Hi, our robot customers keep asking for a thermal cycler that runs without anyone in the lab. I want a module that sits on the deck of a liquid-handling robot, takes a 96-well PCR plate from the gripper, shuts its own heated lid, runs the cycles and hands the plate back. Plan on 200 a year, and aim for 3,000 euros each in parts and labour. We're a sheet-metal and machining shop: there's no money for moulds, and one fitter builds them all.

Plates are ANSI/SLAS standard, 127.76 x 85.48 mm with wells at 9 mm, about 50 g filled. The gripper comes from the front or either side and needs 35 mm free behind the plate. The lid has to press with anything from 39 to 118 N (4 to 12 kgf), at up to 110 °C, and open or shut within 12 s. Plates stick, so it must be able to push one free with 150 N. The block goes up to 99 °C, heats at 4 K/s or better, cools at 2.5 K/s or better, and holds 4 °C overnight. A finger caught by the closing lid must stop it, a power cut mustn't lock a plate in, and a spilt well mustn't reach the electronics.

Space is tight: 230 mm wide, 280 deep without cables, never higher than 320 at any moment, and the lid may reach 90 behind the base. Keep it under 11 kg so one person can lift it. The robot's deck has four hollow studs, 10 mm across and 9.5 high, on 50 x 180 mm, taking M5 screws from below, and two 6 mm pins 180 apart on the centreline. The controller box already exists. It gives 24 V at 6 A and a serial link on a 25-pin D-sub, and three reversible outputs of 16 V and 14 A on a 24W7 D-sub, but never more than 695 W in all.

## Design

**What the plate and the gripper ask**

The lid must press evenly on a plate about 128 x 85 mm, then get out of the way of a gripper that comes from three sides. So only the rear is left for hinges and arms. The worst loads are 118 N of press, 150 N under a stuck plate, and whatever a stalled motor can do to the mechanism or to a hand.

**A lid that swings, but presses straight**

A lid that slides back must retreat 177 mm to leave 35 mm free behind the plate. It would then stand 142 mm behind the base, and 90 are allowed. A lid on a plain rear hinge is cheap. But with the hinge at the lid's rear edge, the plate's edges lie 62 and 148 mm from it, so the front would be squeezed 2.4 times as far as the rear.

I therefore split the motion: the lid swings to level, then sinks 23 mm straight down. Raised by 23, the lid's foam seal swings 101.7 mm from the axle and passes the deck's rear rim, at 100.5, by about 1 mm. The swing is 67.5 degrees. That leaves 40 mm behind the plate; 60 degrees would leave 17. The lid's arms then lie in two deck slots and stay below the deck's top until 57 mm behind the plate, so the sides are free. The back of the housing slants at the same 67.5 degrees to make room for the open lid.

**One motor for three motions**

Separate motors for swing, press and plate lift would be simple to control, but the cost aim speaks against three gearmotors and drivers. One cross shaft does it all. Two carriers turn on its ends, and each guides an arm of the lid on a 9 mm ball rail. Two cranks on the shaft hold a roller on each arm. A pin on each arm runs in a gate in the side plate, first an arc, then a straight slot, so the lid can sink only when level and swing only when raised. When the carriers land on their stop posts, the cranks turn on by 26.7 degrees and push the arms down. The rollers sit 48.5 mm from the axle, straight under the middle of the block, so the press doesn't tip the lid.

Two springs of 12 N each carry the 20 N lid. Screwed jaws under the rollers lift it if a hand rests on it.

**Torque from stepper to plate**

Four springs over the heated plate, 88 N/mm together and preloaded by 0.3 mm, turn stroke into force: 118 N lie about 1.0 mm past first contact. A switch feels that contact, so plate height drops out, as long as a plate isn't more than about 0.4 mm low: the stroke ends 1.4 mm past contact with a standard one.

The full press takes (118 N + 25 from the arm springs + 32 from the seal) x 51 mm = 8.9 N m. The stepper gives 0.12 N m at 200 rpm. Through a 25:1 gearbox, 4:1 spur gears and 85 % efficiency, that is 10.2 N m, and 16.7 at a creep. At a stall the teeth carry 16.7 N m / 45 mm / cos 20° = 395 N on a gearbox shaft rated for 400. That is why the 1.5 A motor gets only 1 A.

The sector's 5 mm pin takes 16.7 N m / 20 mm = 835 N, or 43 MPa in shear. At full press the shaft twists by 0.09 mm at the far roller, so one motor on the right side is enough. The brake holds the press: 8.9 N m / 100 = 0.09 N m against its 0.25.

**Freeing a stuck plate**

Two cams on the same shaft lift two levers and a frame with four pins under the plate's skirt. The levers turn 5.1 mm of cam lift into 3 mm. With 22 N of return springs, 150 N become 172 N x 70.5 / 119 = 102 N at the rollers. At the cams' steepest point, 15 mm per radian, that asks 1.5 N m, and about 2 with the lid's weight. The pins also rise once while the lid shuts, before it reaches the plate. If a plate doesn't settle again in tests, a pawl must be added.

**Fingers and power cuts**

A sprung frame of about 6 N guards the lid's front and sides, with soles over the deck's two rails. Behind, between the slots, the deck itself is a sprung flap. Five switches in series stop the driver, the frame's four after 0.5 of 2 mm travel. The motor also runs at 0.36 A until a sensor sees the lid 16.5 mm down, with its skirt already below the deck. Until then a stall gives 6.1 N m / 48.5 mm = 126 N at most under the sinking lid.

Without power, a 10 mm hex key through the right side slips the brake and winds the lid open.

**Heat within 695 W**

The lid heater takes 60 W, the fan 26, and the electronics a little; about 590 are left for six Peltier modules in three zones. A silver block would spread heat about 2.5 times faster, but its blank alone is 1.03 kg of silver. At this price it is aluminium, gold-plated over nickel. Level holes between the wells take out 13 cm³ and leave about 167 J/K, so 4 K/s needs 670 W plus the samples. The modules deliver their electrical input and the heat that they pump.

Six screws with disc springs, 640 N each, clamp the modules with 0.55 MPa. O-rings and a gasket shut the chamber, because a block at 4 °C draws condensation. The sink has 24 skived fins, 42 mm high, and a ducted 92 mm fan.

**Shapes for 200 a year and no moulds**

Floor, side plates and covers are laser-cut aluminium, which also keeps the mass down. Dowels place the chassis plates, so one fitter needs no alignment jig. The housing's skins are 1.5 mm sheet with rolled corners. Heat-resistant collars that would suit moulding are milled from phenolic laminate. Arms and carriers are laser-cut steel, because the room beside them is narrow. Shaft and cranks are C45, ground where rollers and hubs run. Bearings, rails, gearmotor, fan, modules and switches are bought.

**Cables, assembly and service**

Both D-subs sit on one board on a chassis bracket, so the rear panel comes off without disconnecting a wire inside. The lid cable makes one free loop round the shaft, at 35 mm radius or ten diameters.

The side plates are joined over the shaft and rocker first. Then come floor and fan, gearmotor, cranks, carriers with arms, the thermal stack from above, deck, housing and lid. The gearmotor goes in and out through an opening in the left plate. Shims on the arms set the lid's height.

**Check against the brief**

- **Size:** met. 209 of 230 wide, 251 of 280 deep over the plugs, 284 of 320 high at mid-swing, and 77 of 90 behind the base.
- **Mass:** estimated at 9.3 kg; to be weighed.
- **Gripper room:** met, 40 mm against 35.
- **Deck and controller:** M5 threads and 6 mm holes meet the deck's 50 x 180 mm pattern, but both holes are round and could bind on the pins, so one must become a slot. The D-sub cut-outs and the 24W7's contact pattern must be checked against the bought plugs.
- **Press, 39 to 118 N:** the torque is there. A spring error of 0.1 mm is 9 N, so accuracy is to be tested.
- **Plate release, 150 N:** 2 N m needed, 3.6 available at speed; to be tested on stuck plates.
- **Open or shut in 12 s:** 94.2° at 12°/s is 7.9 s, plus a slower last millimetre; to be tested.
- **Ramps:** estimated at 4.8 K/s up and 3.3 down; to be tested, as are 99 °C, 110 °C at the lid and 4 °C overnight. 4.8 K/s is 800 W for the bare block, so the modules' curves must show 210 W pumped besides the 590.
- **Power:** budgeted at 695 W at full ramp, with nothing to spare. The three outputs could give 3 x 16 V x 14 A = 672 W, so the controller must hold them to 590; to be tested. The other 105 W draw 4.4 A of the 6 at 24 V.
- **Fingers:** the lid's front edge moves at about 35 mm/s, so the drive has some 40 ms to stop within the frame's last 1.5 mm; to be tested. If it needs longer, the lid must swing slower.
- **Power cut:** met by the hand release: 0.25 N m x 25 is 6.3 N m, about 8 with friction, or some 70 N on a 112 mm key.
- **Spills:** the tray, pin wipers and flap seal hold them; to be tested. Drops through the arm slots miss the boards but reach the lid cable, so they belong in the test.
- **Cost:** not costed; quotes and fitting hours must be summed against 3,000 euros. The aluminium block, the single motor and the absence of moulds serve it.

Weak spots: aluminium evens out the block more slowly than silver. The gearbox shaft is at 99 % of its rating in a stall, on an estimated torque, so the motor's current must come down. The sink relies on short ramps, since 590 W held for good would heat it by about 83 K at an estimated 0.14 K/W; repeated cycles must be worked out against its 80 °C cut-out. The foam seal stays open if a plate is more than 1.6 mm taller than standard at 39 N, or 2.5 at 118 N, so the buyer must name the plates. It also clears the deck's rear rim by only about 1 mm in the swing, and thin shims can take half of that. The foam's tolerance can take the rest, so the flap's rear edge needs a chamfer.

design.py (build123d, millimetres) builds the pieces and their assembly, and ends with product, the parts list, where each made piece names the folder of its shop programs. Its other words: bodies: what moves as one, the first standing still; joins: how the copies of a body hold; joints: a tree, each at 0 in the pose drawn; stops: copies that meet at the end of a range; couples: gears, screws, belts and cables; followers: pushed along until they touch; springs: their two ends; cables: drawn only; order: each copy with the way it comes from, and how far; show: about six seconds of the product at work; bends: pressed aside as the other moves; yearly: how many are made in a year; spec: the ratings, loads, sizes and flows of such a product; drives: what moves each axis; tools: tool points with their payload. Part 1 of 4:

FILE: design.py
"""Block module of an automated PCR thermal cycler: 96 wells, motorised heated lid, plate lifter."""
from functools import cache
from math import acos, atan, atan2, cos, degrees, hypot, pi, radians, sin, tan

from build123d import *


# ---------------------------------------------------------------- threads and drills
PITCH = {2.5: 0.45, 3: 0.5, 4: 0.7, 5: 0.8, 6: 1.0}
CLEAR = {2.5: 2.7, 3: 3.4, 4: 4.5, 5: 5.5}
TAPPED = {2.5: 7.5, 3: 7, 4: 8, 5: 9, 6: 8.5}  # usual depth of a blind thread
SINK_D = {3: 6.8, 4: 9.1, 5: 11.3}  # countersinks for ISO 10642
TIGHT = 0.02  # holes for pressed pins are reamed so much under size
PROUD = 0.02  # and turned stems that are pressed are so much over size, the thinnest half of it
LEAD_IN = 0.4
EDGE_BREAK = 0.25  # brushed onto the cut edges of outer sheet that is too large or too limp to tumble
DOWEL_D, DOWEL_L, DOWEL_HOLE = 4, 10, 4.1  # ISO 2338: pressed in one piece, a slip fit in the other
LOW = (Align.CENTER, Align.CENTER, Align.MIN)
HANG = (Align.CENTER, Align.CENTER, Align.MAX)


def four(x, y, y0=0):
    return [(i * x, y0 + j * y) for j in (-1, 1) for i in (-1, 1)]


def polar(r, angle, centre=(0, 0)):
    return (centre[0] + r * cos(radians(angle)), centre[1] + r * sin(radians(angle)))


# ---------------------------------------------------------------- housing
WIDTH = 208
CORNER = 25.5
SKIN = 1.5
FOOT_D, FOOT_H = 20, 8
SHOULDER_Z = 137
FRONT_Y = -116  # at the underside
LEAN = 4
BACK_Y = 132
KNEE_Z = 83  # the back slants from here, parallel to the open lid
BACK_R = 13.5
RIM_Y = 104.5
FASCIA_T, FRONT_T = 0.8, 3
SEAM = 0.5
WINDOW_AT, WINDOW_W, WINDOW_H, PIPE_L = (-61.5, 113), 4, 5, 14.5  # on the front, from its lower edge
LUG, LUG_L, LUG_Z = 10, 20, 68
FEET = four(65, 96, 8)
SHELL_SCREWS = four(40, 96, 18)
MOUNT_SCREWS, MOUNT_THREAD, MOUNT_WAY = four(25, 90, 10), 5, 11  # for four studs, 10 across and 9.5 high, on the robot's deck
MOUNT_PINS, MOUNT_PIN_D, MOUNT_PIN_WAY = [(0, y) for x, y in MOUNT_SCREWS if x > 0], 6, 8  # H7, for the deck's two locating pins
VENT_W, VENT_PITCH = 5.5, 7
INLET_COUNT, INLET_L = 13, 43
OUTLET_COUNT, OUTLET_Z, OUTLET_L, SLANT_OUTLET_Z, SLANT_OUTLET_L = 15, 54, 20, 107, 42
PLUG_Z, PLUG_WINDOW = 30, (128, 20)
# D-sub plugs to IEC 60807-3, wide side down; shell: its inside; cut_out: the panel's, for mounting from behind
POWER_PLUG = dict(x=-27, screws=61.11, flange=(66.93, 15.37), shell=(52.81, 11.07), cut_out=(56.34, 14.1), body=(55, 12))  # 24W7, shell size 5
SIGNAL_PLUG = dict(x=36, screws=47.04, flange=(53.04, 12.55), shell=(38.96, 8.36), cut_out=(42.52, 11.4), body=(41, 10))  # 25 pins, shell size 3
PLUG_DEPTH, PLUG_FLANGE_T, PLUG_SHELL_H, PLUG_WALL, PLUG_TAPER, PLUG_R, PLUG_CUT_OUT_R = 9, 1, 6, 0.4, 10, 2.6, 3.35
PLUG_PITCH, PLUG_ROWS, JACK_H = 2.77, 2.84, 4.8  # bracket and jack screw keep the two flanges 6.3 apart
RELEASE_WAY = 12.2  # in the right side, for the key that winds the lid open without power

# ---------------------------------------------------------------- deck and block
DECK_W, DECK_FRONT, DECK_BACK, DECK_Z, DECK_R = 192, -90, 97, 154.5, 3
RECESS_W, RECESS_FRONT, RECESS_BACK, RECESS_Z, RECESS_R = 155, -82, 85, 153, 3.5
INSERT_L, INSERT_T, INSERT_Z = 129, 2, 152.5
SLOT_X, SLOT_W, SLOT_FRONT = 83.5, 9, -41
MARK_W, MARK_L, MARK_DEPTH = 1.5, 4, 0.3
HOLLOW_W, HOLLOW_FRONT, HOLLOW_Z, HOLLOW_R = 149, -82, 147, 6
OPENING_W, OPENING_L = 135, 125
DECK_SCREWS, DECK_DOWELS = four(92, 84, 4), [(-92, -62), (92, -62)]
BLOCK_Y = -7.5
BLOCK_W, BLOCK_L, BLOCK_H, BLOCK_R, BLOCK_Z = 110, 74, 12, 3, 164
WELL_PITCH, COLUMNS, ROWS = 9, 12, 8  # ANSI/SLAS 4
WELL_D, WELL_DEPTH, WELL_CONE, WELL_MOUTH, WELL_FOOT_D = 5.6, 11.2, 17, 6.6, 2.5  # 0.2 ml PCR tube
CORE_D, CORE_DEPTH, CORE_Z = 4.8, 33.5, 155.2  # level holes between the columns of wells lighten the block and leave its underside whole
CLAMP_X = (-45, -27, -9, 9, 27, 45)
PROBE_X, PROBE_D, PROBE_DEPTH, PROBE_WAY = (-36, 0, 36), 2, 6, 3
FUSE_X, FUSE_D, FUSE_DEPTH = (-18, 18), 4, 8  # a thermal fuse on each border of two zones
CORD, GROOVE_W, GROOVE_DEPTH, GROOVE_Z = 1.5, 2, 0.95, 159.5
COLLAR_W, COLLAR_L, COLLAR_R, COLLAR_GAP, COLLAR_Z = 115, 80, 5, 0.25, 163.5
RIB_W, RIB_OUT, RIB_Z, RIB_CHAMFER = 13, 1.5, 154.4, 0.8  # centres the plate's skirt, below the step of an ANSI/SLAS 3 short flange
BEAD_W, BEAD_Z = 0.6, 152.7  # round the collar's foot
FLANGE_W, FLANGE_L, FLANGE_T, COLLAR_FOOT = COLLAR_W + 2 * BEAD_W, 94, 3.5, 145
GASKET_T, REBATE_L, REBATE_DEPTH = 1.5, COLLAR_L + 0.6, 1
COLLAR_SCREWS = four(36.5, 43.5)
PELTIER, PELTIER_T, GRAPHITE_T, ZONE_PITCH, PELTIER_Y = 34, 3.6, 0.2, 34.3, 19
NEST_W, NEST_L, NEST_Z, NEST_RELIEF = 2 * ZONE_PITCH + PELTIER + 0.6, 2 * PELTIER_Y + PELTIER + 0.4, 151.5, 4
LEAD_X = [zone * ZONE_PITCH + side * 14 for zone in (-1, 0, 1) for side in (-1, 1)]
LEAD_D, LEAD_Z, LEAD_SLOT_W, LEAD_SLOT_Z = 1.9, 149.4, 2.5, 151.7  # 16 AWG; the collar straddles the leads
PIN_D, PIN_CHAMFER, PIN_X, PIN_Y = 6, 0.5, 62.5, 37.5  # under the skirt of a 127.76 x 85.48 plate, ANSI/SLAS 1
PINS = four(PIN_X, PIN_Y)
WIPER_D, WIPER_BORE, WIPER_T = 9.5, PIN_D - 0.2, 1

# Behind the seam, between the slots, the deck is a sprung flap: a finger between it and the lid tips it and breaks the safety loop.
DECK_END, FLAP_W = BLOCK_Y + INSERT_L / 2 - 0.3, 2 * SLOT_X - SLOT_W
FLAP_GAP, FLAP_SEAL_T, FLAP_SEAL_Z = 2.2, 3, 148.5  # closed-cell silicone foam shuts the seam up to the rim, squeezed by a quarter, and still touches with the flap tipped
FLAP_FRONT, FLAP_Z, FLAP_HOLLOW_W, FLAP_CEILING, FLAP_HOLLOW_R = DECK_END + FLAP_GAP, 139.5, 146.8, 150.2, 5
FLAP_PIVOT, FLAP_EAR_R, FLAP_GIVE = (63.5, 145), 4.5, 4.3  # its edge sinks 2.5
FLAP_SPRINGS, FLAP_POCKET_D, FLAP_SWITCH_AT = [(-40, 91), (40, 91)], 8.2, (59.5, 89)  # 4 N at its edge
FLAP_STOP_AT, FLAP_STOP_HOLE, FLAP_STOP_HEAD_D = (0, 91), 7.5, 10

# ---------------------------------------------------------------- heat sink and air
SINK_W, SINK_L, SINK_Z, SINK_T = 146, 124, 126, 12
PLATEAU_W, SEAT_Z = 116, COLLAR_FOOT
PAD_W, PAD_L, PAD_R, PAD_Z = NEST_W - 0.4, NEST_L - 0.4, 1, 148
FIN_T, FIN_PITCH, FIN_COUNT, FIN_H = 1.2, 4.5, 24, 42  # 0.14 K/W at 0.028 m3/s
CLAMP_RELIEF, DISCS_D, DISCS_H = 10, 8, 3.2  # three nested pairs of discs, 3.6 free: 640 N a screw
GLAND_D, GLAND_DEPTH = 4.6, 1.4  # for an O-ring 3 x 1 on the plain shank of each clamp screw
SINK_SCREWS, SINK_DOWEL_Y = four(69, 54), -22
CUTOUT_AT, SINK_PROBE_AT = (-66, 8), (50, -58)
FAN, FAN_H, FAN_Y, FAN_BORE = 92, 38, -20, 89
FAN_SCREWS = four(41.25, 41.25, FAN_Y)  # 92 mm fan, holes 82.5
BLEED_W, BLEED_Y = 50, 34  # under the fan's frame: it draws the case's air too, so none blows out of the arm slots
DUCT_T, DUCT_W, DUCT_FRONT, DUCT_BACK = 1, 107.6, -71, 30
DUCT_SIDE_H, DUCT_BACK_H, DUCT_FRONT_H, DUCT_NOTCH, DUCT_MOUTH = 32.5, 30, 72, 4, 87
EXHAUST_Z, EXHAUST_LIP_H, EXHAUST_FLANGE_H, EXHAUST_GAP = 81, 7, 13, 0.5  # from the fins to the slots in the slanted back
EXHAUST_NOTCH = (65, 109, 118)  # round the lifter frame: to y, from z, to z
EXHAUST_SCREWS = [(-40, 74), (40, 74)]

# ---------------------------------------------------------------- chassis
FLOOR_T, FLOOR_BACK = 6, 126
SIDE_X, SIDE_T, SIDE_FRONT = 65, 8, -88
SHOULDER_T = 3
SIDE_WINDOW_AT, SIDE_WINDOW = (-60, 58), (32, 56)
MOTOR_WAY_W, MOTOR_WAY_Z = 44, 68  # the gearmotor goes in and out through the left plate
NOTCH_W, NOTCH_Z = 16, 104
FLOOR_SCREW_Y, FLOOR_DOWEL_Y = (-70, 20, 116), (-45, 55)
BACK_SCREW_Z = (35, 68)
SHOULDER_SCREW_Y, SHOULDER_DOWEL_Y = (-80, 90), 98
BOARD_SCREW_Z = (68, 112)
CLIP_Y, CLIP_Z, CLIP_H, CLIP_L, CLIP_STEM_D = (-26, 8), 20.5, 3.5, 8, 3  # low clips: the left arm's foot sinks past them
BRACKET_W, BRACKET_T, BRACKET_FRONT, BRACKET_BACK, BRACKET_TOP = 129, 1.5, 106, BACK_Y - SKIN - 0.2, 42
BRACKET_SCREWS, EARTH_AT, EARTH_LUG_T = [(-46, 112), (46, 112)], (24, 112), 0.8
CABLE_WAY_W, CABLE_WAY_FRONT, LEAD_WAY_X, LEAD_WAY_BACK = 124, -82, 54.5, 83.5
BOARD_T, SCREW_HOLE = 1.6, 3.2
MAIN_BOARD_W, MAIN_BOARD_H, MAIN_BOARD_Z = 146, 64, 94
ZONE_BOARD_W, ZONE_BOARD_H, ZONE_BOARD_Z = 128, 40, 40  # carries both plugs; its sockets face the rear panel and open upward
POWER_CONTACTS, POWER_ROW = [2.5 * PLUG_PITCH * k for k in range(-3, 4)], PLUG_ROWS / 2  # three zones and earth
MODULE_SOCKETS, SOCKET_Z = [-54 + 9.4 * k for k in range(6)], 45
REAR_SOCKETS, EARTH_PAD = dict(link=24, supply=43, flap=55), (8, 38)
EDGE_SOCKETS = dict(lid=-52, shut=-34.5, open=-22, encoder=-8, motor=10, fan=25.5, link=39, supply=53)  # along the main board's lower edge
PROBE_SOCKET_Y, CUTOUT_SOCKET_X, SOCKET_H = 25, -50, 6

# ---------------------------------------------------------------- lid drive
AXLE_Y, AXLE_Z = 41, 71
SWING, PRESS, LIFT = 67.5, 23, 3
REACH = AXLE_Y - BLOCK_Y  # the rollers pull straight under the middle of the block
HALF_PRESS = degrees(atan(PRESS / 2 / REACH))
DRIVE = SWING + 2 * HALF_PRESS
CRANK_OPEN = -SWING - HALF_PRESS
SHAFT_D, CAM_SEAT_D, SEAT_D, JOURNAL_D = 16, 14, 12, 10
CAM_X, CRANK_X, SECTOR_X, JOURNAL_X, HUB_FLOAT = 59, 74, 79, 86.5, 0.2  # cranks and sector are ground to thickness
KEY, KEY_L, KEY_SUNK, KEYWAY = 4, 10, 2.5, 1.8  # DIN 6885 B
MAIN_BEARING, ROLLER = (12, 24, 6, 15.8), (6, 13, 5, 8.2)  # 6901 and 686: bore, outside, width, inner ring
BEARING_LIP_D, SPACER_D, CRANK_SPACER_D, SPACER_BORE = 20, 15, 21, SEAT_D + 0.1
SPACER_L, HUB_X = CRANK_X - SIDE_X - MAIN_BEARING[2], JOURNAL_X + HUB_FLOAT
MODULE, SECTOR_TEETH, PINION_TEETH, BACKLASH = 1.25, 72, 18, 0.06
SECTOR_T, SECTOR_ANGLE, SECTOR_HUB_R, SECTOR_HOLES = JOURNAL_X - SECTOR_X, 115, 13, [polar(28, a) for a in (-32, 32)]
SECTOR_PIN_AT, SECTOR_PIN_D, SECTOR_PIN_HOLE = (20, 0), 5, 5.1  # alone clocks the sector, and takes its torque to the right crank
SECTOR_KEYWAY_W = KEY + 1  # clears the crank's key
PINION_ANGLE = -SWING / 2
PINION_AT = polar(MODULE * (SECTOR_TEETH + PINION_TEETH) / 2, PINION_ANGLE, (AXLE_Y, AXLE_Z))
PINION_X, PINION_HUB_D, PINION_HUB_L, PINION_FACE, PINION_SET_Z = 68, 18, 10, 10, 7
RELEASE_L, RELEASE_HEX = 8, 10.1  # ISO 2936 key 10: 8 N m here slip the brake and wind the lid open
MOTOR_SHAFT_D, MOTOR_KEY, MOTOR_KEYWAY, MOTOR_PILOT_D, MOTOR_PCD = 10, 3, 1.4, 26, 34  # planetary gearbox size 40
MOTOR_SCREWS = [polar(MOTOR_PCD / 2, PINION_ANGLE + 45 + 90 * k) for k in range(4)]
CRANK_T, CRANK_L, CRANK_BACK, CRANK_HUB_R, TAIL_L, TAIL_W = 5, 56, 18, 13, 36, 12
FORK_ROOT, JAW_SEAT = 40, -ROLLER[1] / 2 - 0.3  # a jaw under each roller lifts the lid when its springs can't
JAW_L, JAW_H, JAW_SCREW, JAW_SCREW_X = 40, 6, 2.5, (-35, -21)  # screwed on once the track above it is ground
FINGER_X, FINGER_W, FINGER_H = -22, 8, 45  # the crank's finger draws the lid open by its dog
SENSOR_D, SENSOR_PITCH, SENSOR_L, SENSOR_R, SENSOR_GAP = 5, 0.5, 26, 31, 0.8
FLAG_X, FLAG_EDGE = 27, 4  # the tail reaches the shut sensor 16.5 down the stroke, when the lid's gap is 8 and its skirt is below the deck
SENSORS = [polar(SENSOR_R, a, (AXLE_Y, AXLE_Z)) for a in (CRANK_OPEN, HALF_PRESS)]

# Arms and carriers are laid out from the axle, with the lid level and raised.
ARM_X, ARM_T, ARM_FRONT, ARM_W, ARM_FOOT = 80, 6, -57.5, 30, -32
ARM_SCREW_Y = (-52.5, -45, -37.5)
SHIM_L, SHIM_T = 24, 0.5  # chosen from 0 to 1 to set the lid's height over the block
CABLE_GROOVE_W, CABLE_GROOVE_DEPTH, CABLE_GROOVE_END = 4, 4.5, -14
# From two standoffs on the left plate to its bed in the arm, 151 of the lid cable hang free round the shaft. This one loop takes both swing and press,
# always bent the same way and never tighter than with the lid open: ten diameters.
LID_CABLE_D, FLEX_R, FLEX_AT = 3.5, 35, (AXLE_Y + 18, AXLE_Z + 2)
STANDOFFS, STANDOFF_H = [(FLEX_AT[0] + FLEX_R, FLEX_AT[1] + k * CLIP_L) for k in (0.5, 2)], ARM_X + ARM_T / 2 - SIDE_X - SIDE_T
RISER_CLIP = (STANDOFFS[0][0] + 6.5 * LID_CABLE_D, 51)  # where the cable climbs behind them
ROLLER_AT = (-REACH, PRESS / 2)
RAIL_W, RAIL_H, RAIL_L, RAIL_HOLES = 9, 6.5, 64, [(-REACH, h) for h in (-20, 0, 20)]  # MGN9
GUIDE_H, CARRIAGE_W, CARRIAGE_L, CARRIAGE_PATTERN, CARRIAGE_THREAD = 10, 20, 39.9, four(7.5, 8), 3  # MGN9H
CARRIAGE_HOLES = [(-REACH + y, -PRESS / 2 + h) for y, h in CARRIAGE_PATTERN]
CARRIER_X, CARRIER_T = ARM_X + ARM_T + GUIDE_H, 5
SHAFT_END = CARRIER_X + HUB_FLOAT
CARRIAGE_GRIP, CARRIAGE_BORE = 3.5, 6.2  # M3 x 6 go 2.5 into the carriage's 3
CARRIER_HUB_R, HUB_D, HUB_SPIGOT_D, HUB_RECESS_D = 15, 22, 18, 13
SPRING_X, SPRING_FOOT, SPRING_HEAD = 91, (-32, -27), (-32, 45)
POST_D, POST_L, POST_NECK_D, POST_NECK_W, POST_STEM_D, ROLLER_STEM_L = 5, 14, 3.5, 1.5, 4, 4
TRAVEL_PIN_AT, TRAVEL_PIN_D, TRAVEL_SPARE = (-40.5, 35), 4, 1  # keeps the carriage on its rail when the arm is off
GATE_PIN_AT, GATE_PIN_D, GATE_PIN_L, GATE_SPARE = (-34, -19), 6, 20, 0.6
DOG_D, DOG_LEVER = 12, 40
DOG_AT = polar(hypot(FINGER_X + DOG_D / 2, DOG_LEVER), degrees(atan2(DOG_LEVER, FINGER_X + DOG_D / 2)) - HALF_PRESS)
SHUT_STOP_AT, SHUT_STOP_D = (-72, -34), 8
STOP_POST_AT = (AXLE_Y + SHUT_STOP_AT[0], AXLE_Z + SHUT_STOP_AT[1])
BEARING_SEAT_D, PILOT_SEAT_D = MAIN_BEARING[1] - 0.01, MOTOR_PILOT_D + 0.04

# ---------------------------------------------------------------- plate lifter
CAM_T, CAM_BASE_R, CAM_NOSE_R, CAM_LIFT, CAM_PEAK = 5, 22, 6.5, 5.1, 43.5
CAM_HOLES, CAM_HOLE_D = [(0, -14.5), (0, 14.5)], 5.5  # hold it while the track is milled
CAM_RING_D, CAM_RING_T = 20, SIDE_X - CAM_X - CAM_T  # DIN 988
ROCKER_Y, ROCKER_Z = -78, AXLE_Z + CAM_BASE_R + ROLLER[1] / 2
LEVER_X, LEVER_T, LEVER_H, LEVER_NOSE_R = 54, 4, 14, 5
ROCKER_D, ROCKER_SEAT_D, ROCKER_JOURNAL_D = 10, 8, 6.1
BUSH_BORE, BUSH_D, BUSH_L, BUSH_FLANGE_D, BUSH_FLANGE_T = 6.3, 8, 8, 10, 1
LIFTER_Z, LIFTER_T, LIFTER_W, LIFTER_L, LIFTER_INSIDE, LIFTER_EAR_R = 110, 4, 128, 143, (107, 131), 5.5

# ---------------------------------------------------------------- lid, laid out shut, z from its lower edge
LID_Z = 146
LID_H, LID_BACK = 60, 97.5
LID_FRONT = FRONT_Y + (LID_Z - FOOT_H) * tan(radians(LEAN))
LID_BACK_Z, LID_CORNER_Z = 10, 20  # the back comes down only over the flap
LIP_W, LIP_T = 7, 4
LINER_W, LINER_FRONT, LINER_Z, LINER_T = 192, -91, 11, 6
LINER_TOP = LINER_Z + LINER_T
MOUTH_W, MOUTH_L, MOUTH_R = 130.6, 89.6, 5.5  # clears an ANSI/SLAS plate
SEAL_PLATE_W, SEAL_PLATE_L, SEAL_PLATE_T = 153, 122, 1
SEAL_PLATE_SCREWS = four(44, 56)
SEAL_W, SEAL_L, SEAL_R, SEAL_BAND, SEAL_T = 146, 103, 10, 4.5, 6.35  # 1/4 inch extra-soft silicone foam, 15 kPa at most; squeezed 25 to 39 % on a standard plate
SURROUND_W, SURROUND_L, SURROUND_R, SURROUND_H, BRIDGE_T = 150, 107, 6, 25, 4
BRIDGE_Z = LINER_TOP + SURROUND_H
BRIDGE_SCREWS = four(71, 36)
BRIDGE_WINDOW = (64, 40)
PLATEN_W, PLATEN_L, PLATEN_T, PLATEN_Z, PLATEN_GIVE = 129, 88, 4, 21.8, 2  # meets a full-skirted plate 1.4 before the stroke ends
BOSSES, BOSS_D, BOSS_Z, BOSS_THREAD = four(48, 28), 12, 31, 6
CONTACT_AT, CONTACT_L = (0, BOSSES[-1][1]), 17  # a switch in the bridge feels a fifth boss
FOIL_T, FELT_T, FOIL_MARGIN = 0.3, 5, 2
SLEEVE_D, SLEEVE_STEP_D, SLEEVE_BORE, SLEEVE_HOLE = 5, 6.4, 3.2, 5.5
GUARD_T, GUARD_W, GUARD_FRONT, GUARD_BACK, GUARD_Z, GUARD_GIVE = 1.5, 198, -94, 90.5, -3, 2
GUARD_WINDOW, GUARD_HOLE, GUARD_CABLE_HOLE, GUARD_CORNER_GAP = (152, 168, 4), 5.7, 8.5, 0.5
GUARD_POSTS, GUARD_POST_L, GUARD_HEAD_D, GUARD_HEAD_T = four(86, 62), 11, 9, 1.5
# Over the deck's rails a sole of the safety frame takes the liner's place and stands 1.5 proud of it, so it is the upper jaw of the nips there.
SOLE_X, SOLE_T, SOLE_FRONT, SOLE_Z, SOLE_RAMP, SOLE_GAP = 90, 6, -28, LINER_Z - 1.5, 8, 0.7
SOLE_SCREW_Y = (5, 78)
SOLE_SCREWS = [(s * (SOLE_X + SOLE_T / 2), y) for s in (-1, 1) for y in SOLE_SCREW_Y]
SWITCH_Y, SWITCH_BODY, PLUNGER_L = 48, (5.3, 13.3, 7), 2.5
SWITCH_BOARD_W, SWITCH_BOARD_L = 18, 136
LID_SOCKETS = dict(cable=32, contact=0.5, heater=-14, link=-32)  # along a switch board
LID_CABLE_AT, LID_CABLE_HOLE, CABLE_BUSH_BORE, CABLE_BUSH_D = (-ARM_X - ARM_T / 2, 11), 6, 4, 7
LID_CABLE_NOTCH, CABLE_BUSH_SLIT = 5, 3  # the cable is laid in sideways, with its plugs on
COVER_POSTS, COVER_POST_D, COVER_SCREW_X = [(-62, -76), (62, -76)], 10, (-60, 60)

# wire, outside diameter, active coils, free length, fitted length
ARM_SPRING = (1, 9.4, 36, 51, SPRING_HEAD[1] - SPRING_FOOT[1] + POST_NECK_D)  # lengths inside the hooks; 12 to 23 N each, 1090 MPa in the hooks; the lid weighs 20 N
PLATEN_SPRING = (1.4, 9.8, 3, 11.3, BRIDGE_Z - BOSS_Z)  # sorted to 0.1 of free length; 88 N/mm for the four
GUARD_SPRING = (0.5, 7.6, 3, 10.5, GUARD_POST_L - GUARD_HEAD_T - GUARD_T)
LIFTER_SPRING = (0.6, 7.8, 5, 16, SINK_Z - BUSH_FLANGE_T - LIFTER_Z - LIFTER_T)

INSIDE_W = WIDTH - 2 * SKIN
FLOOR_Z = FOOT_H + SKIN
SIDE_Z = FLOOR_Z + FLOOR_T
SIDE_TOP = SHOULDER_Z - SHOULDER_T
SIDE_MID = SIDE_X + SIDE_T / 2
SINK_TOP = SINK_Z + SINK_T
DUCT_Z = SIDE_Z + FAN_H
BASE_FACE = (SHOULDER_Z - FOOT_H) / cos(radians(LEAN))
LID_FACE = LID_H / cos(radians(LEAN))
CREST_Y = BACK_Y - (SHOULDER_Z - KNEE_Z) / tan(radians(SWING))
SHOULDER_FRONT = FRONT_Y + BASE_FACE * sin(radians(LEAN)) + FASCIA_T + FRONT_T + 0.2
ARM_TOP = LID_Z + PRESS + LINER_Z - AXLE_Z - SHIM_T
ARM_SLOT_Z = 126  # the open arms lie in notches of the back
CORE_X = [k * WELL_PITCH for k in range(1 - COLUMNS // 2, COLUMNS // 2)]
ARM_SCREWS = [(s * (ARM_X + ARM_T / 2), AXLE_Y + y) for s in (-1, 1) for y in ARM_SCREW_Y]
PLUG_SCREW_X = [plug["x"] + s * plug["screws"] / 2 for plug in (POWER_PLUG, SIGNAL_PLUG) for s in (-1, 1)]
BACK_SCREWS = [(s * SIDE_MID, z) for s in (-1, 1) for z in BACK_SCREW_Z] + [(s * (INSIDE_W - LUG) / 2, LUG_Z) for s in (-1, 1)]
FLOOR_SCREWS = [(s * SIDE_MID, y) for s in (-1, 1) for y in FLOOR_SCREW_Y]
SHOULDER_SCREWS = [(s * SIDE_MID, y) for s in (-1, 1) for y in SHOULDER_SCREW_Y]
MAIN_BOARD_SCREWS = [(s * SIDE_MID, z - MAIN_BOARD_Z) for s in (-1, 1) for z in BOARD_SCREW_Z]
ZONE_BOARD_SCREWS = [(-x, PLUG_Z - ZONE_BOARD_Z) for x in PLUG_SCREW_X]
FLOOR_DOWELS = [(s * SIDE_MID, y) for s in (-1, 1) for y in FLOOR_DOWEL_Y]
SINK_DOWELS = [(s * SIDE_MID, SINK_DOWEL_Y) for s in (-1, 1)]
SHOULDER_DOWELS = [(s * SIDE_MID, SHOULDER_DOWEL_Y) for s in (-1, 1)]
DOWEL_DEPTH, DOWEL_SUNK = 9, DOWEL_L - SHOULDER_T  # of the blind holes, and of the pins in them
FLOOR_THREADS = FAN_SCREWS + SHELL_SCREWS + BRACKET_SCREWS + [EARTH_AT]
CLIPS = [(y, CLIP_Z) for y in CLIP_Y] + [RISER_CLIP]
FLAP_POCKET_Z = SHOULDER_Z + LIFTER_SPRING[4]


# ================================================================ common features
def facing(point, normal):
    return Plane(origin=point, z_dir=normal).location


def lifted(points, z, y0=0):
    return [(x, y + y0, z) for x, y in points]


def core_depth(size, depth):
    """Full-diameter depth of the tap drill under a blind thread."""
    return depth + 2 * PITCH[size]


def blind_thread(size, depth=None):
    """A tapped hole at the current locations: the thread at its major diameter, and the tap drill below it."""
    depth = depth or TAPPED[size]
    Cylinder(size / 2, depth, align=HANG, mode=Mode.SUBTRACT)
    Cylinder((size - PITCH[size]) / 2, core_depth(size, depth), align=HANG, mode=Mode.SUBTRACT)


def lead_in(d):
    """The chamfer at the mouth of a seat."""
    Cone(d / 2, d / 2 + LEAD_IN, LEAD_IN, align=HANG, mode=Mode.SUBTRACT)


def countersunk(size):
    CounterSinkHole(CLEAR[size] / 2, SINK_D[size] / 2, counter_sink_angle=90)


def cut_edges(sheet, thickness):
    """Where the cut faces of a sheet piece meet its two sides."""
    cuts = [face for face in sheet.faces() if face.area < 0.6 * thickness * face.outer_wire().length]
    edges = [edge for face in cuts for edge in face.edges()]
    return [edge for edge in edges if edges.count(edge) == 1 and edge.length > 1.1 * thickness]


def turned(points):
    """The half section (radius, z) of a round piece."""
    with BuildSketch(Plane.XZ) as section:
        Polygon(*points, align=None)
    return section.sketch


def wrapped(circles):
    """The outline of a belt laid anticlockwise round circles (x, y, radius)."""
    runs = []
    for (x0, y0, r0), (x1, y1, r1) in zip(circles, circles[1:] + circles[:1]):
        along = Vector(x1 - x0, y1 - y0)
        out = along.normalized().rotate(Axis.Z, -degrees(acos((r0 - r1) / along.length)))
        runs.append((Vector(x0, y0) + out * r0, Vector(x1, y1) + out * r1))
    with BuildSketch() as outline:
        with BuildLine():
            for (a, b), (c, _) in zip(runs, runs[1:] + runs[:1]):
                Line(a, b)
                TangentArc(b, c, tangent=b - a)
        make_face()
    return outline.sketch


def d_shape(width, high, radius):
    """The outline of a D-sub, wide side down."""
    x, y = width / 2 - radius, high / 2 - radius
    top = x - 2 * y * tan(radians(PLUG_TAPER))
    return wrapped([(-x, -y, radius), (x, -y, radius), (top, y, radius), (-top, y, radius)])


def trough(width, z0, z1, radius):
    """A front view from the flat side at z0 to the open side at z1, with round corners at z0."""
    with BuildSketch() as view:
        with Locations((0, (z0 + z1) / 2)):
            Rectangle(width, abs(z1 - z0))
        fillet([v for v in view.vertices() if abs(v.Y - z0) < 0.01], radius)
    return view.sketch


def keyed_bore(d, key=KEY, depth=KEYWAY):
    with BuildSketch() as bore:
        Circle(d / 2)
        Rectangle(d / 2 + depth, key, align=(Align.MIN, Align.CENTER))
    return bore.sketch


def toothed(teeth):
    """Involute spur wheel, 20 degrees, with a tooth on +x."""
    pitch_r = MODULE * teeth / 2
    base_r, tip_r, root_r = pitch_r * cos(radians(20)), pitch_r + MODULE, pitch_r - 1.25 * MODULE
    involute = lambda r: tan(acos(base_r / r)) - acos(base_r / r)
    half = lambda r: degrees((pi * MODULE / 2 - BACKLASH) / (2 * pitch_r) + involute(pitch_r) - involute(max(r, base_r)))
    foot_r = max(base_r, root_r)
    with BuildSketch() as wheel:
        with BuildLine():
            for k in range(teeth):
                at = 360 / teeth * k
                for side in (-1, 1):
                    ThreePointArc(*[polar(r, at + side * half(r)) for r in (foot_r, pitch_r, tip_r)])
                    if foot_r > root_r:
                        Line(polar(root_r, at + side * half(root_r)), polar(foot_r, at + side * half(foot_r)))
                ThreePointArc(*[polar(tip_r, at + side * half(tip_r)) for side in (-1, 0, 1)])
                ThreePointArc(polar(root_r, at + half(root_r)), polar(root_r, at + 180 / teeth), polar(root_r, at + 360 / teeth - half(root_r)))
        make_face()
    return wheel.sketch


def base_side_view(inset=0):
    """The base seen from the side (y, z), or the room inside its back."""
    back, top = BACK_Y - inset, SHOULDER_Z - inset
    knee = KNEE_Z - inset * tan(radians(45 - SWING / 2))
    crest = back - (top - knee) / tan(radians(SWING))
    front = FRONT_Y + FASCIA_T
    with BuildSketch(Plane.YZ) as view:
        Polygon((front, FOOT_H), (back, FOOT_H), (back, knee), (crest, top), (front + (top - FOOT_H) * tan(radians(LEAN)), top), align=None)
        fillet([v for v in view.vertices() if v.X > 0 and v.Y > FOOT_H + 1], BACK_R - inset)
    return view.sketch


def across_y(view):
    return Plane.XZ * view


# ================================================================ housing
def shell_openings():
    with BuildSketch() as openings:
        with Locations((0, FAN_Y)), GridLocations(VENT_PITCH, INLET_L + 3, INLET_COUNT, 2):
            SlotOverall(INLET_L, VENT_W, rotation=90)
        for places, d in ((SHELL_SCREWS, CLEAR[4]), (MOUNT_SCREWS, MOUNT_WAY), (MOUNT_PINS, MOUNT_PIN_WAY)):
            with Locations(*places):
                Circle(d / 2)
    return openings.sketch


def make_base_shell():
    with BuildPart() as shell:
        extrude(across_y(trough(WIDTH, FOOT_H, SHOULDER_Z, CORNER)), BACK_Y + 1, both=True)
        extrude(across_y(trough(INSIDE_W, FLOOR_Z, SHOULDER_Z + 1, CORNER - SKIN)), BACK_Y + 1, both=True, mode=Mode.SUBTRACT)
        extrude(base_side_view(), WIDTH, both=True, mode=Mode.INTERSECT)
        chamfer(cut_edges(shell, SKIN), EDGE_BREAK)
        extrude(Plane.XY.offset(FOOT_H) * shell_openings(), SKIN, dir=(0, 0, 1), mode=Mode.SUBTRACT)
        with Locations(facing((WIDTH / 2, *PINION_AT), (1, 0, 0))):
            Cylinder(RELEASE_WAY / 2, SKIN, align=HANG, mode=Mode.SUBTRACT)
    return shell.part


def make_base_front():
    with BuildPart() as plate:
        extrude(trough(INSIDE_W, SKIN + 0.3, BASE_FACE, CORNER - SKIN), FRONT_T)
        with Locations(WINDOW_AT):
            Box(WINDOW_W + 0.2, WINDOW_H + 0.2, FRONT_T, align=LOW, mode=Mode.SUBTRACT)
    return plate.part


def fascia(height, strip):
    """The centre panel or the right strip of a front; its round corner is at y = 0."""
    seam_x = WIDTH / 2 - CORNER
    with BuildSketch() as face:
        add(trough(WIDTH, 0, height, CORNER))
        if strip:
            with Locations((seam_x + SEAM / 2, 0)):
                Rectangle(CORNER, height, align=Align.MIN, mode=Mode.INTERSECT)
        else:
            Rectangle(2 * seam_x - SEAM, height, align=(Align.CENTER, Align.MIN), mode=Mode.INTERSECT)
    return face.sketch


def make_base_panel():
    with BuildPart() as panel:
        extrude(fascia(BASE_FACE, False), FASCIA_T, dir=(0, 0, 1))
        chamfer(panel.edges().group_by(Axis.Z)[-1], EDGE_BREAK)
        with Locations(WINDOW_AT):
            Box(WINDOW_W + 0.2, WINDOW_H + 0.2, FASCIA_T, align=LOW, mode=Mode.SUBTRACT)
    return panel.part


def make_base_strip():
    with BuildPart() as strip:
        extrude(fascia(BASE_FACE, True), FASCIA_T, dir=(0, 0, 1))
        chamfer(cut_edges(strip, FASCIA_T), EDGE_BREAK)  # the left one is turned over
    return strip.part


def make_light_pipe():
    with BuildPart() as pipe:
        Box(PIPE_L, WINDOW_H, WINDOW_W, align=(Align.MIN, Align.CENTER, Align.MIN))
    return pipe.part


def make_shell_lug():
    with BuildPart() as lug:
        Box(LUG, LUG, LUG_L, align=HANG)
        blind_thread(4)
    return lug.part


def rear_openings():
    with BuildSketch() as openings:
        with Locations((0, OUTLET_Z)), GridLocations(VENT_PITCH, 0, OUTLET_COUNT, 1):
            SlotOverall(OUTLET_L, VENT_W, rotation=90)
        with Locations((0, PLUG_Z)):
            RectangleRounded(*PLUG_WINDOW, 2)
        with Locations(*EXHAUST_SCREWS):
            Circle(CLEAR[3] / 2)
        with Locations(*BACK_SCREWS):
            Circle(CLEAR[4] / 2)
    return openings.sketch


def on_slant(z, x=0):
    return Plane(origin=(x, BACK_Y - (z - KNEE_Z) / tan(radians(SWING)), z), x_dir=(1, 0, 0), z_dir=(0, sin(radians(SWING)), cos(radians(SWING))))


def make_rear_panel():
    with BuildPart() as panel:
        extrude(base_side_view(), INSIDE_W / 2, both=True)
        extrude(base_side_view(SKIN), WIDTH, both=True, mode=Mode.SUBTRACT)
        split(bisect_by=Plane.XZ.offset(-RIM_Y), keep=Keep.BOTTOM)
        extrude(across_y(trough(INSIDE_W - SEAM, FLOOR_Z + SEAM / 2, SHOULDER_Z + 1, CORNER - SKIN)), BACK_Y + 1, both=True, mode=Mode.INTERSECT)
        extrude(Plane.XZ.offset(-BACK_Y) * rear_openings(), SKIN, dir=(0, -1, 0), mode=Mode.SUBTRACT)
        with BuildSketch(on_slant(SLANT_OUTLET_Z)):
            with GridLocations(VENT_PITCH, 0, OUTLET_COUNT, 1):
                SlotOverall(SLANT_OUTLET_L, VENT_W, rotation=90)
        extrude(amount=2 * SKIN, both=True, mode=Mode.SUBTRACT)
        with Locations(on_slant(ARM_SLOT_Z, -SLOT_X), on_slant(ARM_SLOT_Z, SLOT_X)):
            Box(SLOT_W, 30, 30, align=(Align.CENTER, Align.MAX, Align.CENTER), mode=Mode.SUBTRACT)
        chamfer(cut_edges(panel, SKIN), EDGE_BREAK)
    return panel.part


# ================================================================ chassis
def make_floor():
    with BuildPart() as floor:
        with BuildSketch():
            with Locations((0, (SIDE_FRONT + FLOOR_BACK) / 2)):
                RectangleRounded(2 * (SIDE_X + SIDE_T) + 6, FLOOR_BACK - SIDE_FRONT, 4)
            with Locations((0, FAN_Y)):
                Circle(FAN_BORE / 2, mode=Mode.SUBTRACT)
                RectangleRounded(BLEED_W, BLEED_Y - FAN_Y, 4, align=(Align.CENTER, Align.MIN), mode=Mode.SUBTRACT)
        extrude(amount=FLOOR_T)
        for places, d in ((FLOOR_THREADS, 4), (MOUNT_SCREWS, MOUNT_THREAD), (MOUNT_PINS, MOUNT_PIN_D), (FLOOR_DOWELS, DOWEL_HOLE)):
            with Locations(*places):
                Hole(d / 2)
        with Locations(*[facing(p, (0, 0, -1)) for p in lifted(FLOOR_SCREWS, 0)]):
            countersunk(4)
    return floor.part


def bracket_openings():
    """In the upright leg of the plug bracket (x, z)."""
    cut_outs = [(plug["x"], d_shape(*plug["cut_out"], PLUG_CUT_OUT_R)) for plug in (POWER_PLUG, SIGNAL_PLUG)]
    with BuildSketch() as openings:
        for x, cut_out in cut_outs:
            with Locations((x, PLUG_Z)):
                add(cut_out)
        with Locations(*[(x, PLUG_Z) for x in PLUG_SCREW_X]):
            Circle(SCREW_HOLE / 2)
    return openings.sketch


def make_plug_bracket():  # the plugs stay on the chassis, so the rear panel comes off without a wire
    t, foot = BRACKET_T, BRACKET_BACK - BRACKET_FRONT
    with BuildPart() as bracket:
        with BuildSketch(Plane.YZ):
            with Locations((BRACKET_FRONT, 0)):
                add(trough(2 * foot, SIDE_Z, BRACKET_TOP, 2 * t))
                add(trough(2 * (foot - t), SIDE_Z + t, BRACKET_TOP, t), mode=Mode.SUBTRACT)
                Rectangle(foot, BRACKET_TOP, align=(Align.MAX, Align.MIN), mode=Mode.SUBTRACT)
        extrude(amount=BRACKET_W / 2, both=True)
        extrude(Plane.XZ.offset(-BRACKET_BACK) * bracket_openings(), t, dir=(0, -1, 0), mode=Mode.SUBTRACT)
        with Locations(*BRACKET_SCREWS, EARTH_AT):
            Hole(CLEAR[4] / 2)
    return bracket.part


def side_threads():
    """Tapped holes in the edges of a side plate: mouth, outward normal, size, depth."""
    mid = SIDE_T / 2
    return ([((y, SIDE_Z, mid), (0, -1, 0), 4, 10) for y in FLOOR_SCREW_Y]
            + [((BACK_Y - SKIN, z, mid), (1, 0, 0), 4, 8) for z in BACK_SCREW_Z]
            + [((BLOCK_Y + y, SINK_Z, mid), (0, 1, 0), 4, 10) for x, y in SINK_SCREWS if x > 0]
            + [((y, SIDE_TOP, mid), (0, 1, 0), 3, 7) for y in SHOULDER_SCREW_Y]
            + [((SIDE_FRONT, z, mid), (-1, 0, 0), 3, 8) for z in BOARD_SCREW_Z])


def side_dowels():
    """Dowel holes in the edges of a side plate: mouth, outward normal."""
    mid = SIDE_T / 2
    return [((y, SIDE_Z, mid), (0, -1, 0)) for y in FLOOR_DOWEL_Y] + [((BLOCK_Y + SINK_DOWEL_Y, SINK_Z, mid), (0, 1, 0)), ((SHOULDER_DOWEL_Y, SIDE_TOP, mid), (0, 1, 0))]


def gate():
    """The way of an arm's pin: an arc, then straight down. The lid sinks only when level and swings only when raised; both ends are hard stops."""
    y, z = GATE_PIN_AT
    width = GATE_PIN_D + 2 * GATE_SPARE
    with BuildLine() as swing:
        CenterArc((AXLE_Y, AXLE_Z), hypot(y, z), degrees(atan2(z, y)) - SWING, SWING)
    with BuildSketch() as way:
        SlotArc(swing.line.edge(), width)
        with Locations((AXLE_Y + y, AXLE_Z + z - PRESS / 2)):
            SlotCenterToCenter(PRESS, width, rotation=90)
    return way.sketch


def side_plate(inner_z):
    """What both side plates share; x and y are the product's y and z."""
    back, knee, way = BACK_Y - SKIN, KNEE_Z - 5, gate()
    with BuildPart() as plate:
        with BuildSketch() as outline:
            Polygon((SIDE_FRONT, SIDE_Z), (back, SIDE_Z), (back, knee), (back - (SIDE_TOP - knee) / tan(radians(SWING)) - 4, SIDE_TOP), (SIDE_FRONT, SIDE_TOP), align=None)
            with Locations((FLAP_PIVOT[0], SIDE_TOP)):
                SlotCenterToCenter(2 * (FLAP_PIVOT[1] - SIDE_TOP), 2 * FLAP_EAR_R, rotation=90)
            with Locations((BLOCK_Y, SINK_Z)):
                Rectangle(SINK_L + 2, SINK_T, align=(Align.CENTER, Align.MIN), mode=Mode.SUBTRACT)
            with Locations((BLOCK_Y - PIN_Y, SINK_Z), (BLOCK_Y + PIN_Y, SINK_Z)):
                RectangleRounded(NOTCH_W, 2 * (SINK_Z - NOTCH_Z), 4, mode=Mode.SUBTRACT)
            with Locations(SIDE_WINDOW_AT):
                RectangleRounded(*SIDE_WINDOW, 8, mode=Mode.SUBTRACT)
            add(way, mode=Mode.SUBTRACT)
        extrude(amount=SIDE_T)
        with Locations((AXLE_Y, AXLE_Z)):
            Hole(BEARING_LIP_D / 2)
        inner = (0, 0, 1 if inner_z else -1)
        with Locations(facing((AXLE_Y, AXLE_Z, inner_z), inner)):
            Cylinder(BEARING_SEAT_D / 2, MAIN_BEARING[2], align=HANG, mode=Mode.SUBTRACT)
            lead_in(BEARING_SEAT_D)
        with Locations(facing((ROCKER_Y, ROCKER_Z, inner_z), inner)):
            Hole(BUSH_D / 2)
            lead_in(BUSH_D)
        with Locations(STOP_POST_AT):
            Hole((SHUT_STOP_D - TIGHT) / 2)
        with Locations(FLAP_PIVOT):
            Hole((DOWEL_D - TIGHT) / 2)
        with Locations(*[facing(mouth, normal) for mouth, normal in side_dowels()]):
            Cylinder((DOWEL_D - TIGHT) / 2, DOWEL_DEPTH, align=HANG, mode=Mode.SUBTRACT)
            with Locations((0, 0, -DOWEL_DEPTH)):
                Cone(0, DOWEL_D / 2 - 0.1, 0.3 * DOWEL_D, align=HANG, mode=Mode.SUBTRACT)  # the drill's point
        for mouth, normal, size, depth in side_threads():
            with Locations(facing(mouth, normal)):
                blind_thread(size, depth)
    return plate.part

def make_right_plate():
    blank = side_plate(0)
    with BuildPart() as plate:
        add(blank)
        with Locations(facing((*PINION_AT, 0), (0, 0, -1))):
            Hole(PILOT_SEAT_D / 2)
            lead_in(PILOT_SEAT_D)
        with Locations(PINION_AT), Locations(*MOTOR_SCREWS):
            Hole(CLEAR[4] / 2)
    return plate.part


def make_left_plate():
    blank = side_plate(SIDE_T)
    with BuildPart() as plate:
        add(blank)
        with Locations(*SENSORS):
            Hole(SENSOR_D / 2)
        with Locations(*CLIPS, *STANDOFFS):
            Hole(CLIP_STEM_D / 2)
        with BuildSketch():
            with Locations((PINION_AT[0], SIDE_Z)):
                RectangleRounded(MOTOR_WAY_W, 2 * (MOTOR_WAY_Z - SIDE_Z), 6)
        extrude(amount=SIDE_T, mode=Mode.SUBTRACT)
    return plate.part


def arm_slots(back):
    with BuildSketch() as slots:
        with Locations((-SLOT_X, back), (SLOT_X, back)):
            SlotOverall(2 * (back - SLOT_FRONT), SLOT_W, rotation=90)
    return slots.sketch


def make_shoulder():
    back = RIM_Y - 0.3
    slots = arm_slots(back)
    with BuildPart() as plate:
        with BuildSketch():
            with Locations((0, (SHOULDER_FRONT + back) / 2)):
                Rectangle(INSIDE_W - 0.4, back - SHOULDER_FRONT)
            add(slots, mode=Mode.SUBTRACT)
            with Locations((0, BLOCK_Y)):
                RectangleRounded(SINK_W + 2, SINK_L + 2, 1.5, mode=Mode.SUBTRACT)
            with Locations((0, CABLE_WAY_FRONT / 2)):
                RectangleRounded(CABLE_WAY_W, -CABLE_WAY_FRONT, 4, mode=Mode.SUBTRACT)
            with Locations(*[(s * (LEAD_WAY_X + SINK_W / 2 + 1) / 2, LEAD_WAY_BACK / 2) for s in (-1, 1)]):
                RectangleRounded(SINK_W / 2 + 1 - LEAD_WAY_X, LEAD_WAY_BACK, 1.5, mode=Mode.SUBTRACT)  # for the Peltier leads and the flap's ears
        extrude(amount=SHOULDER_T)
        for places, d in ((DECK_SCREWS, CLEAR[3]), (DECK_DOWELS + SHOULDER_DOWELS, DOWEL_HOLE), ([FLAP_SWITCH_AT], SENSOR_D), ([FLAP_STOP_AT], FLAP_STOP_HOLE)):
            with Locations(*places):
                Hole(d / 2)
        with Locations(*lifted(SHOULDER_SCREWS, SHOULDER_T)):
            countersunk(3)
    return plate.part


def open_behind(width, front, radius):
    """A pocket that runs out through the back of the deck."""
    with BuildSketch() as pocket:
        with Locations((0, front)):
            RectangleRounded(width, DECK_BACK - front + 2 * radius, radius, align=(Align.CENTER, Align.MIN))
    return pocket.sketch


def make_deck():
    slots = arm_slots(DECK_BACK)
    with BuildPart() as deck:
        with BuildSketch(Plane.XY.offset(SHOULDER_Z)):
            with Locations((0, (DECK_FRONT + DECK_BACK) / 2)):
                RectangleRounded(DECK_W, DECK_BACK - DECK_FRONT, DECK_R)
            add(slots, mode=Mode.SUBTRACT)
            with Locations((0, DECK_END)):
                Rectangle(2 * SLOT_X, DECK_BACK, align=(Align.CENTER, Align.MIN), mode=Mode.SUBTRACT)
        extrude(amount=DECK_Z - SHOULDER_Z)
        for pocket, low, high in ((open_behind(RECESS_W, RECESS_FRONT, RECESS_R), RECESS_Z, DECK_Z),
                                  (open_behind(RECESS_W, BLOCK_Y - INSERT_L / 2, RECESS_R), INSERT_Z - INSERT_T, DECK_Z),
                                  (open_behind(OPENING_W, BLOCK_Y - OPENING_L / 2, HOLLOW_R), SHOULDER_Z, DECK_Z),
                                  (open_behind(HOLLOW_W, HOLLOW_FRONT, HOLLOW_R), SHOULDER_Z, HOLLOW_Z)):
            extrude(Plane.XY.offset(low) * pocket, high - low, dir=(0, 0, 1), mode=Mode.SUBTRACT)
        with BuildSketch(Plane.XY.offset(DECK_Z)):
            with Locations((0, DECK_FRONT)):
                SlotOverall(2 * MARK_L, MARK_W, rotation=90)  # centre mark for teaching the gripper
        extrude(amount=-MARK_DEPTH, mode=Mode.SUBTRACT)
        with Locations(*[facing(p, (0, 0, -1)) for p in lifted(DECK_SCREWS, SHOULDER_Z)]):
            blind_thread(3)
        with Locations(*lifted(DECK_DOWELS, SHOULDER_Z)):
            Cylinder((DOWEL_D - TIGHT) / 2, DOWEL_DEPTH, align=LOW, mode=Mode.SUBTRACT)
    return deck.part


def make_deck_flap():
    with BuildPart() as flap:
        with Locations((0, FLAP_FRONT, FLAP_Z)):
            Box(FLAP_W, DECK_BACK - FLAP_FRONT, DECK_Z - FLAP_Z, align=(Align.CENTER, Align.MIN, Align.MIN))
        for width, radius, low, high in ((RECESS_W, RECESS_R, RECESS_Z, DECK_Z), (FLAP_HOLLOW_W, FLAP_HOLLOW_R, FLAP_Z, FLAP_CEILING)):
            with BuildSketch(Plane.XY.offset(low)):
                with Locations((0, RECESS_BACK / 2)):
                    RectangleRounded(width, RECESS_BACK, radius)
            extrude(amount=high - low, mode=Mode.SUBTRACT)
        with Locations(*lifted(FLAP_SPRINGS, FLAP_POCKET_Z)):
            Cylinder(FLAP_POCKET_D / 2, FLAP_POCKET_Z - FLAP_Z, align=HANG, mode=Mode.SUBTRACT)
        with Locations(facing((*FLAP_STOP_AT, FLAP_Z), (0, 0, -1))):
            blind_thread(3)
        with Locations(facing((0, *FLAP_PIVOT), (1, 0, 0))):
            Cylinder(DOWEL_HOLE / 2, FLAP_W, mode=Mode.SUBTRACT)
    return flap.part


def make_flap_seal():  # the section of the tray, so that nothing spilt runs out of it
    with BuildPart() as seal:
        with BuildSketch():
            with Locations((0, FLAP_SEAL_Z)):
                Rectangle(FLAP_W, DECK_Z - FLAP_SEAL_Z, align=(Align.CENTER, Align.MIN))
            add(trough(RECESS_W, INSERT_Z, DECK_Z, 0.5), mode=Mode.SUBTRACT)
        extrude(amount=FLAP_SEAL_T)
    return seal.part


def flap_stop_section():
    end = FLAP_Z - SIDE_TOP
    return [(SLEEVE_BORE / 2, -GUARD_HEAD_T), (FLAP_STOP_HEAD_D / 2, -GUARD_HEAD_T), (FLAP_STOP_HEAD_D / 2, 0), (SLEEVE_D / 2, 0),
            (SLEEVE_D / 2, end - 0.3), (SLEEVE_D / 2 - 0.3, end), (SLEEVE_BORE / 2, end)]


def make_flap_stop():  # its head keeps the flap flush with the deck
    with BuildPart() as stop:
        revolve(turned(flap_stop_section()), Axis.Z)
    return stop.part


def make_deck_insert():
    opening = collar_plan(BEAD_W + 0.3)
    with BuildPart() as insert:
        with BuildSketch():
            RectangleRounded(RECESS_W - 0.6, INSERT_L - 0.6, RECESS_R)
            Rectangle(RECESS_W - 0.6, DECK_END - BLOCK_Y, align=(Align.CENTER, Align.MIN))  # square behind, for the flap's seal
            add(opening, mode=Mode.SUBTRACT)
            with Locations(*PINS):
                Circle(PIN_D / 2 + 0.3, mode=Mode.SUBTRACT)
        extrude(amount=INSERT_T)
    return insert.part


def make_pin_wiper():
    return ring(WIPER_D, WIPER_BORE, WIPER_T)


# ================================================================ thermal stack
def well_section():
    """A cone with a chamfered mouth, and a foot that clears the tube's tip."""
    taper = tan(radians(WELL_CONE / 2))
    mouth_h, cone_h = (WELL_MOUTH - WELL_D) / 2 / (1 - taper), (WELL_D - WELL_FOOT_D) / 2 / taper
    return turned([(0, 0), (WELL_MOUTH / 2, 0), (WELL_MOUTH / 2 - mouth_h, -mouth_h), (WELL_FOOT_D / 2, -cone_h), (WELL_FOOT_D / 2, -WELL_DEPTH), (0, -WELL_DEPTH)])


def make_sample_block():
    foot = BLOCK_Z - BLOCK_H
    with BuildPart() as well:
        revolve(well_section(), Axis.Z)
    with BuildPart() as block:
        with BuildSketch(Plane.XY.offset(foot)):
            RectangleRounded(BLOCK_W, BLOCK_L, BLOCK_R)
        extrude(amount=BLOCK_H)
        with BuildSketch(Plane.XY.offset(GROOVE_Z)):
            Rectangle(BLOCK_W + 2, BLOCK_L + 2)
            RectangleRounded(BLOCK_W - 2 * GROOVE_DEPTH, BLOCK_L - 2 * GROOVE_DEPTH, BLOCK_R - GROOVE_DEPTH, mode=Mode.SUBTRACT)
        extrude(amount=GROOVE_W, mode=Mode.SUBTRACT)
        with Locations((0, 0, BLOCK_Z)), GridLocations(WELL_PITCH, WELL_PITCH, COLUMNS, ROWS):
            add(well.part, mode=Mode.SUBTRACT)
        with Locations(*[facing((x, s * BLOCK_L / 2, CORE_Z), (0, s, 0)) for s in (-1, 1) for x in CORE_X]):
            Cylinder(CORE_D / 2, CORE_DEPTH, align=HANG, mode=Mode.SUBTRACT)
        for places, d, depth in ((PROBE_X, PROBE_D, PROBE_DEPTH), (FUSE_X, FUSE_D, FUSE_DEPTH)):
            with Locations(*[(x, 0, foot) for x in places]):
                Cylinder(d / 2, depth, align=LOW, mode=Mode.SUBTRACT)
        with Locations(*[facing((x, 0, foot), (0, 0, -1)) for x in CLAMP_X]):
            blind_thread(3)
    return block.part


def collar_plan(out=0):
    """The collar's wall with its two ribs, which run out in the cutter's radius; or a line so far outside it."""
    with BuildSketch() as plan:
        RectangleRounded(COLLAR_W + 2 * out, COLLAR_L + 2 * out, COLLAR_R + out)
        Rectangle(RIB_W + 2 * out, COLLAR_L + 2 * (RIB_OUT + out))
        fillet([v for v in plan.vertices() if abs(v.X) < RIB_W and abs(v.Y) < COLLAR_L / 2 + out + 0.01], RIB_OUT - 0.01)
    return plan.sketch


def make_collar():
    with BuildPart() as collar:
        with BuildSketch(Plane.XY.offset(COLLAR_FOOT)):
            RectangleRounded(FLANGE_W, FLANGE_L, COLLAR_R)
        extrude(amount=FLANGE_T)
        extrude(Plane.XY.offset(COLLAR_FOOT) * collar_plan(BEAD_W), BEAD_Z - COLLAR_FOOT, dir=(0, 0, 1))
        extrude(Plane.XY.offset(BEAD_Z) * collar_plan(), RIB_Z - BEAD_Z, dir=(0, 0, 1))
        with BuildSketch(Plane.YZ):
            with GridLocations(COLLAR_L + 2 * RIB_OUT, 0, 2, 1), Locations((0, RIB_Z)):
                RegularPolygon(RIB_CHAMFER, 4)  # the ribs' lead-in
        extrude(amount=RIB_W, both=True, mode=Mode.SUBTRACT)
        with BuildSketch(Plane.XY.offset(RIB_Z)):
            RectangleRounded(COLLAR_W, COLLAR_L, COLLAR_R)
        extrude(amount=COLLAR_Z - RIB_Z)
        with BuildSketch(Plane.XY.offset(NEST_Z)):
            RectangleRounded(BLOCK_W + 2 * COLLAR_GAP, BLOCK_L + 2 * COLLAR_GAP, BLOCK_R + COLLAR_GAP)
        extrude(amount=COLLAR_Z - NEST_Z, mode=Mode.SUBTRACT)
        with BuildSketch(Plane.XY.offset(COLLAR_FOOT)):
            Rectangle(NEST_W, NEST_L)  # locates the Peltier modules
            with GridLocations(0, NEST_L - NEST_RELIEF, 1, 2):
                SlotCenterToCenter(NEST_W, NEST_RELIEF)
            with Locations(*COLLAR_SCREWS):
                Circle(CLEAR[3] / 2)
        extrude(amount=COLLAR_Z - COLLAR_FOOT, mode=Mode.SUBTRACT)
        with Locations((0, 0, COLLAR_FOOT)):
            Box(FLANGE_W, REBATE_L, REBATE_DEPTH, align=LOW, mode=Mode.SUBTRACT)  # for the gasket
        with Locations(*[(x, 0, COLLAR_FOOT) for x in LEAD_X]):
            Box(LEAD_SLOT_W, FLANGE_L, LEAD_SLOT_Z - COLLAR_FOOT, align=LOW, mode=Mode.SUBTRACT)  # for the Peltier leads
    return collar.part


def make_collar_gasket():
    with BuildPart() as gasket:
        with BuildSketch():
            RectangleRounded(COLLAR_W, COLLAR_L, COLLAR_R)
            RectangleRounded(NEST_W, NEST_L, PAD_R, mode=Mode.SUBTRACT)
        extrude(amount=GASKET_T)
    return gasket.part


def sink_section():
    """Base, plateau and skived fins (x, z)."""
    with BuildSketch() as section:
        with Locations((0, SINK_Z)):
            Rectangle(SINK_W, SINK_T, align=(Align.CENTER, Align.MIN))
            Rectangle(PLATEAU_W, SEAT_Z - SINK_Z, align=(Align.CENTER, Align.MIN))
        with Locations((0, SINK_Z - FIN_H / 2)), GridLocations(FIN_PITCH, 0, FIN_COUNT, 1):
            Rectangle(FIN_T, FIN_H)
    return section.sketch


def make_heat_sink():
    with BuildPart() as sink:
        extrude(across_y(sink_section()), SINK_L / 2, both=True)
        with Locations(*[(0, s * (FLANGE_L + SINK_L) / 2, SINK_TOP) for s in (-1, 1)]):
            Box(SINK_W, SINK_L, SINK_T, align=LOW, mode=Mode.SUBTRACT)
        with BuildSketch(Plane.XY.offset(SEAT_Z)):
            RectangleRounded(PAD_W, PAD_L, PAD_R)
        extrude(amount=PAD_Z - SEAT_Z)
        with Locations(*[(x, 0, SINK_Z) for x in CLAMP_X]):
            Cylinder(CLAMP_RELIEF / 2, FIN_H, align=HANG, mode=Mode.SUBTRACT)
            Cylinder(GLAND_D / 2, GLAND_DEPTH, align=LOW, mode=Mode.SUBTRACT)
            Hole(CLEAR[3] / 2)
        with Locations(*[(x, 0) for x in PROBE_X + FUSE_X]):
            Hole(PROBE_WAY / 2)
        with Locations((*SINK_PROBE_AT, SINK_TOP)):
            Cylinder(PROBE_D / 2, PROBE_DEPTH, align=HANG, mode=Mode.SUBTRACT)
        with Locations(*SINK_DOWELS):
            Hole(DOWEL_HOLE / 2)
        with Locations(*PINS):
            Hole(BUSH_D / 2)
        with Locations(*SINK_SCREWS):
            Hole(CLEAR[4] / 2)
        with Locations(*lifted(COLLAR_SCREWS, SEAT_Z), (*CUTOUT_AT, SINK_TOP)):
            blind_thread(3)
    return sink.part
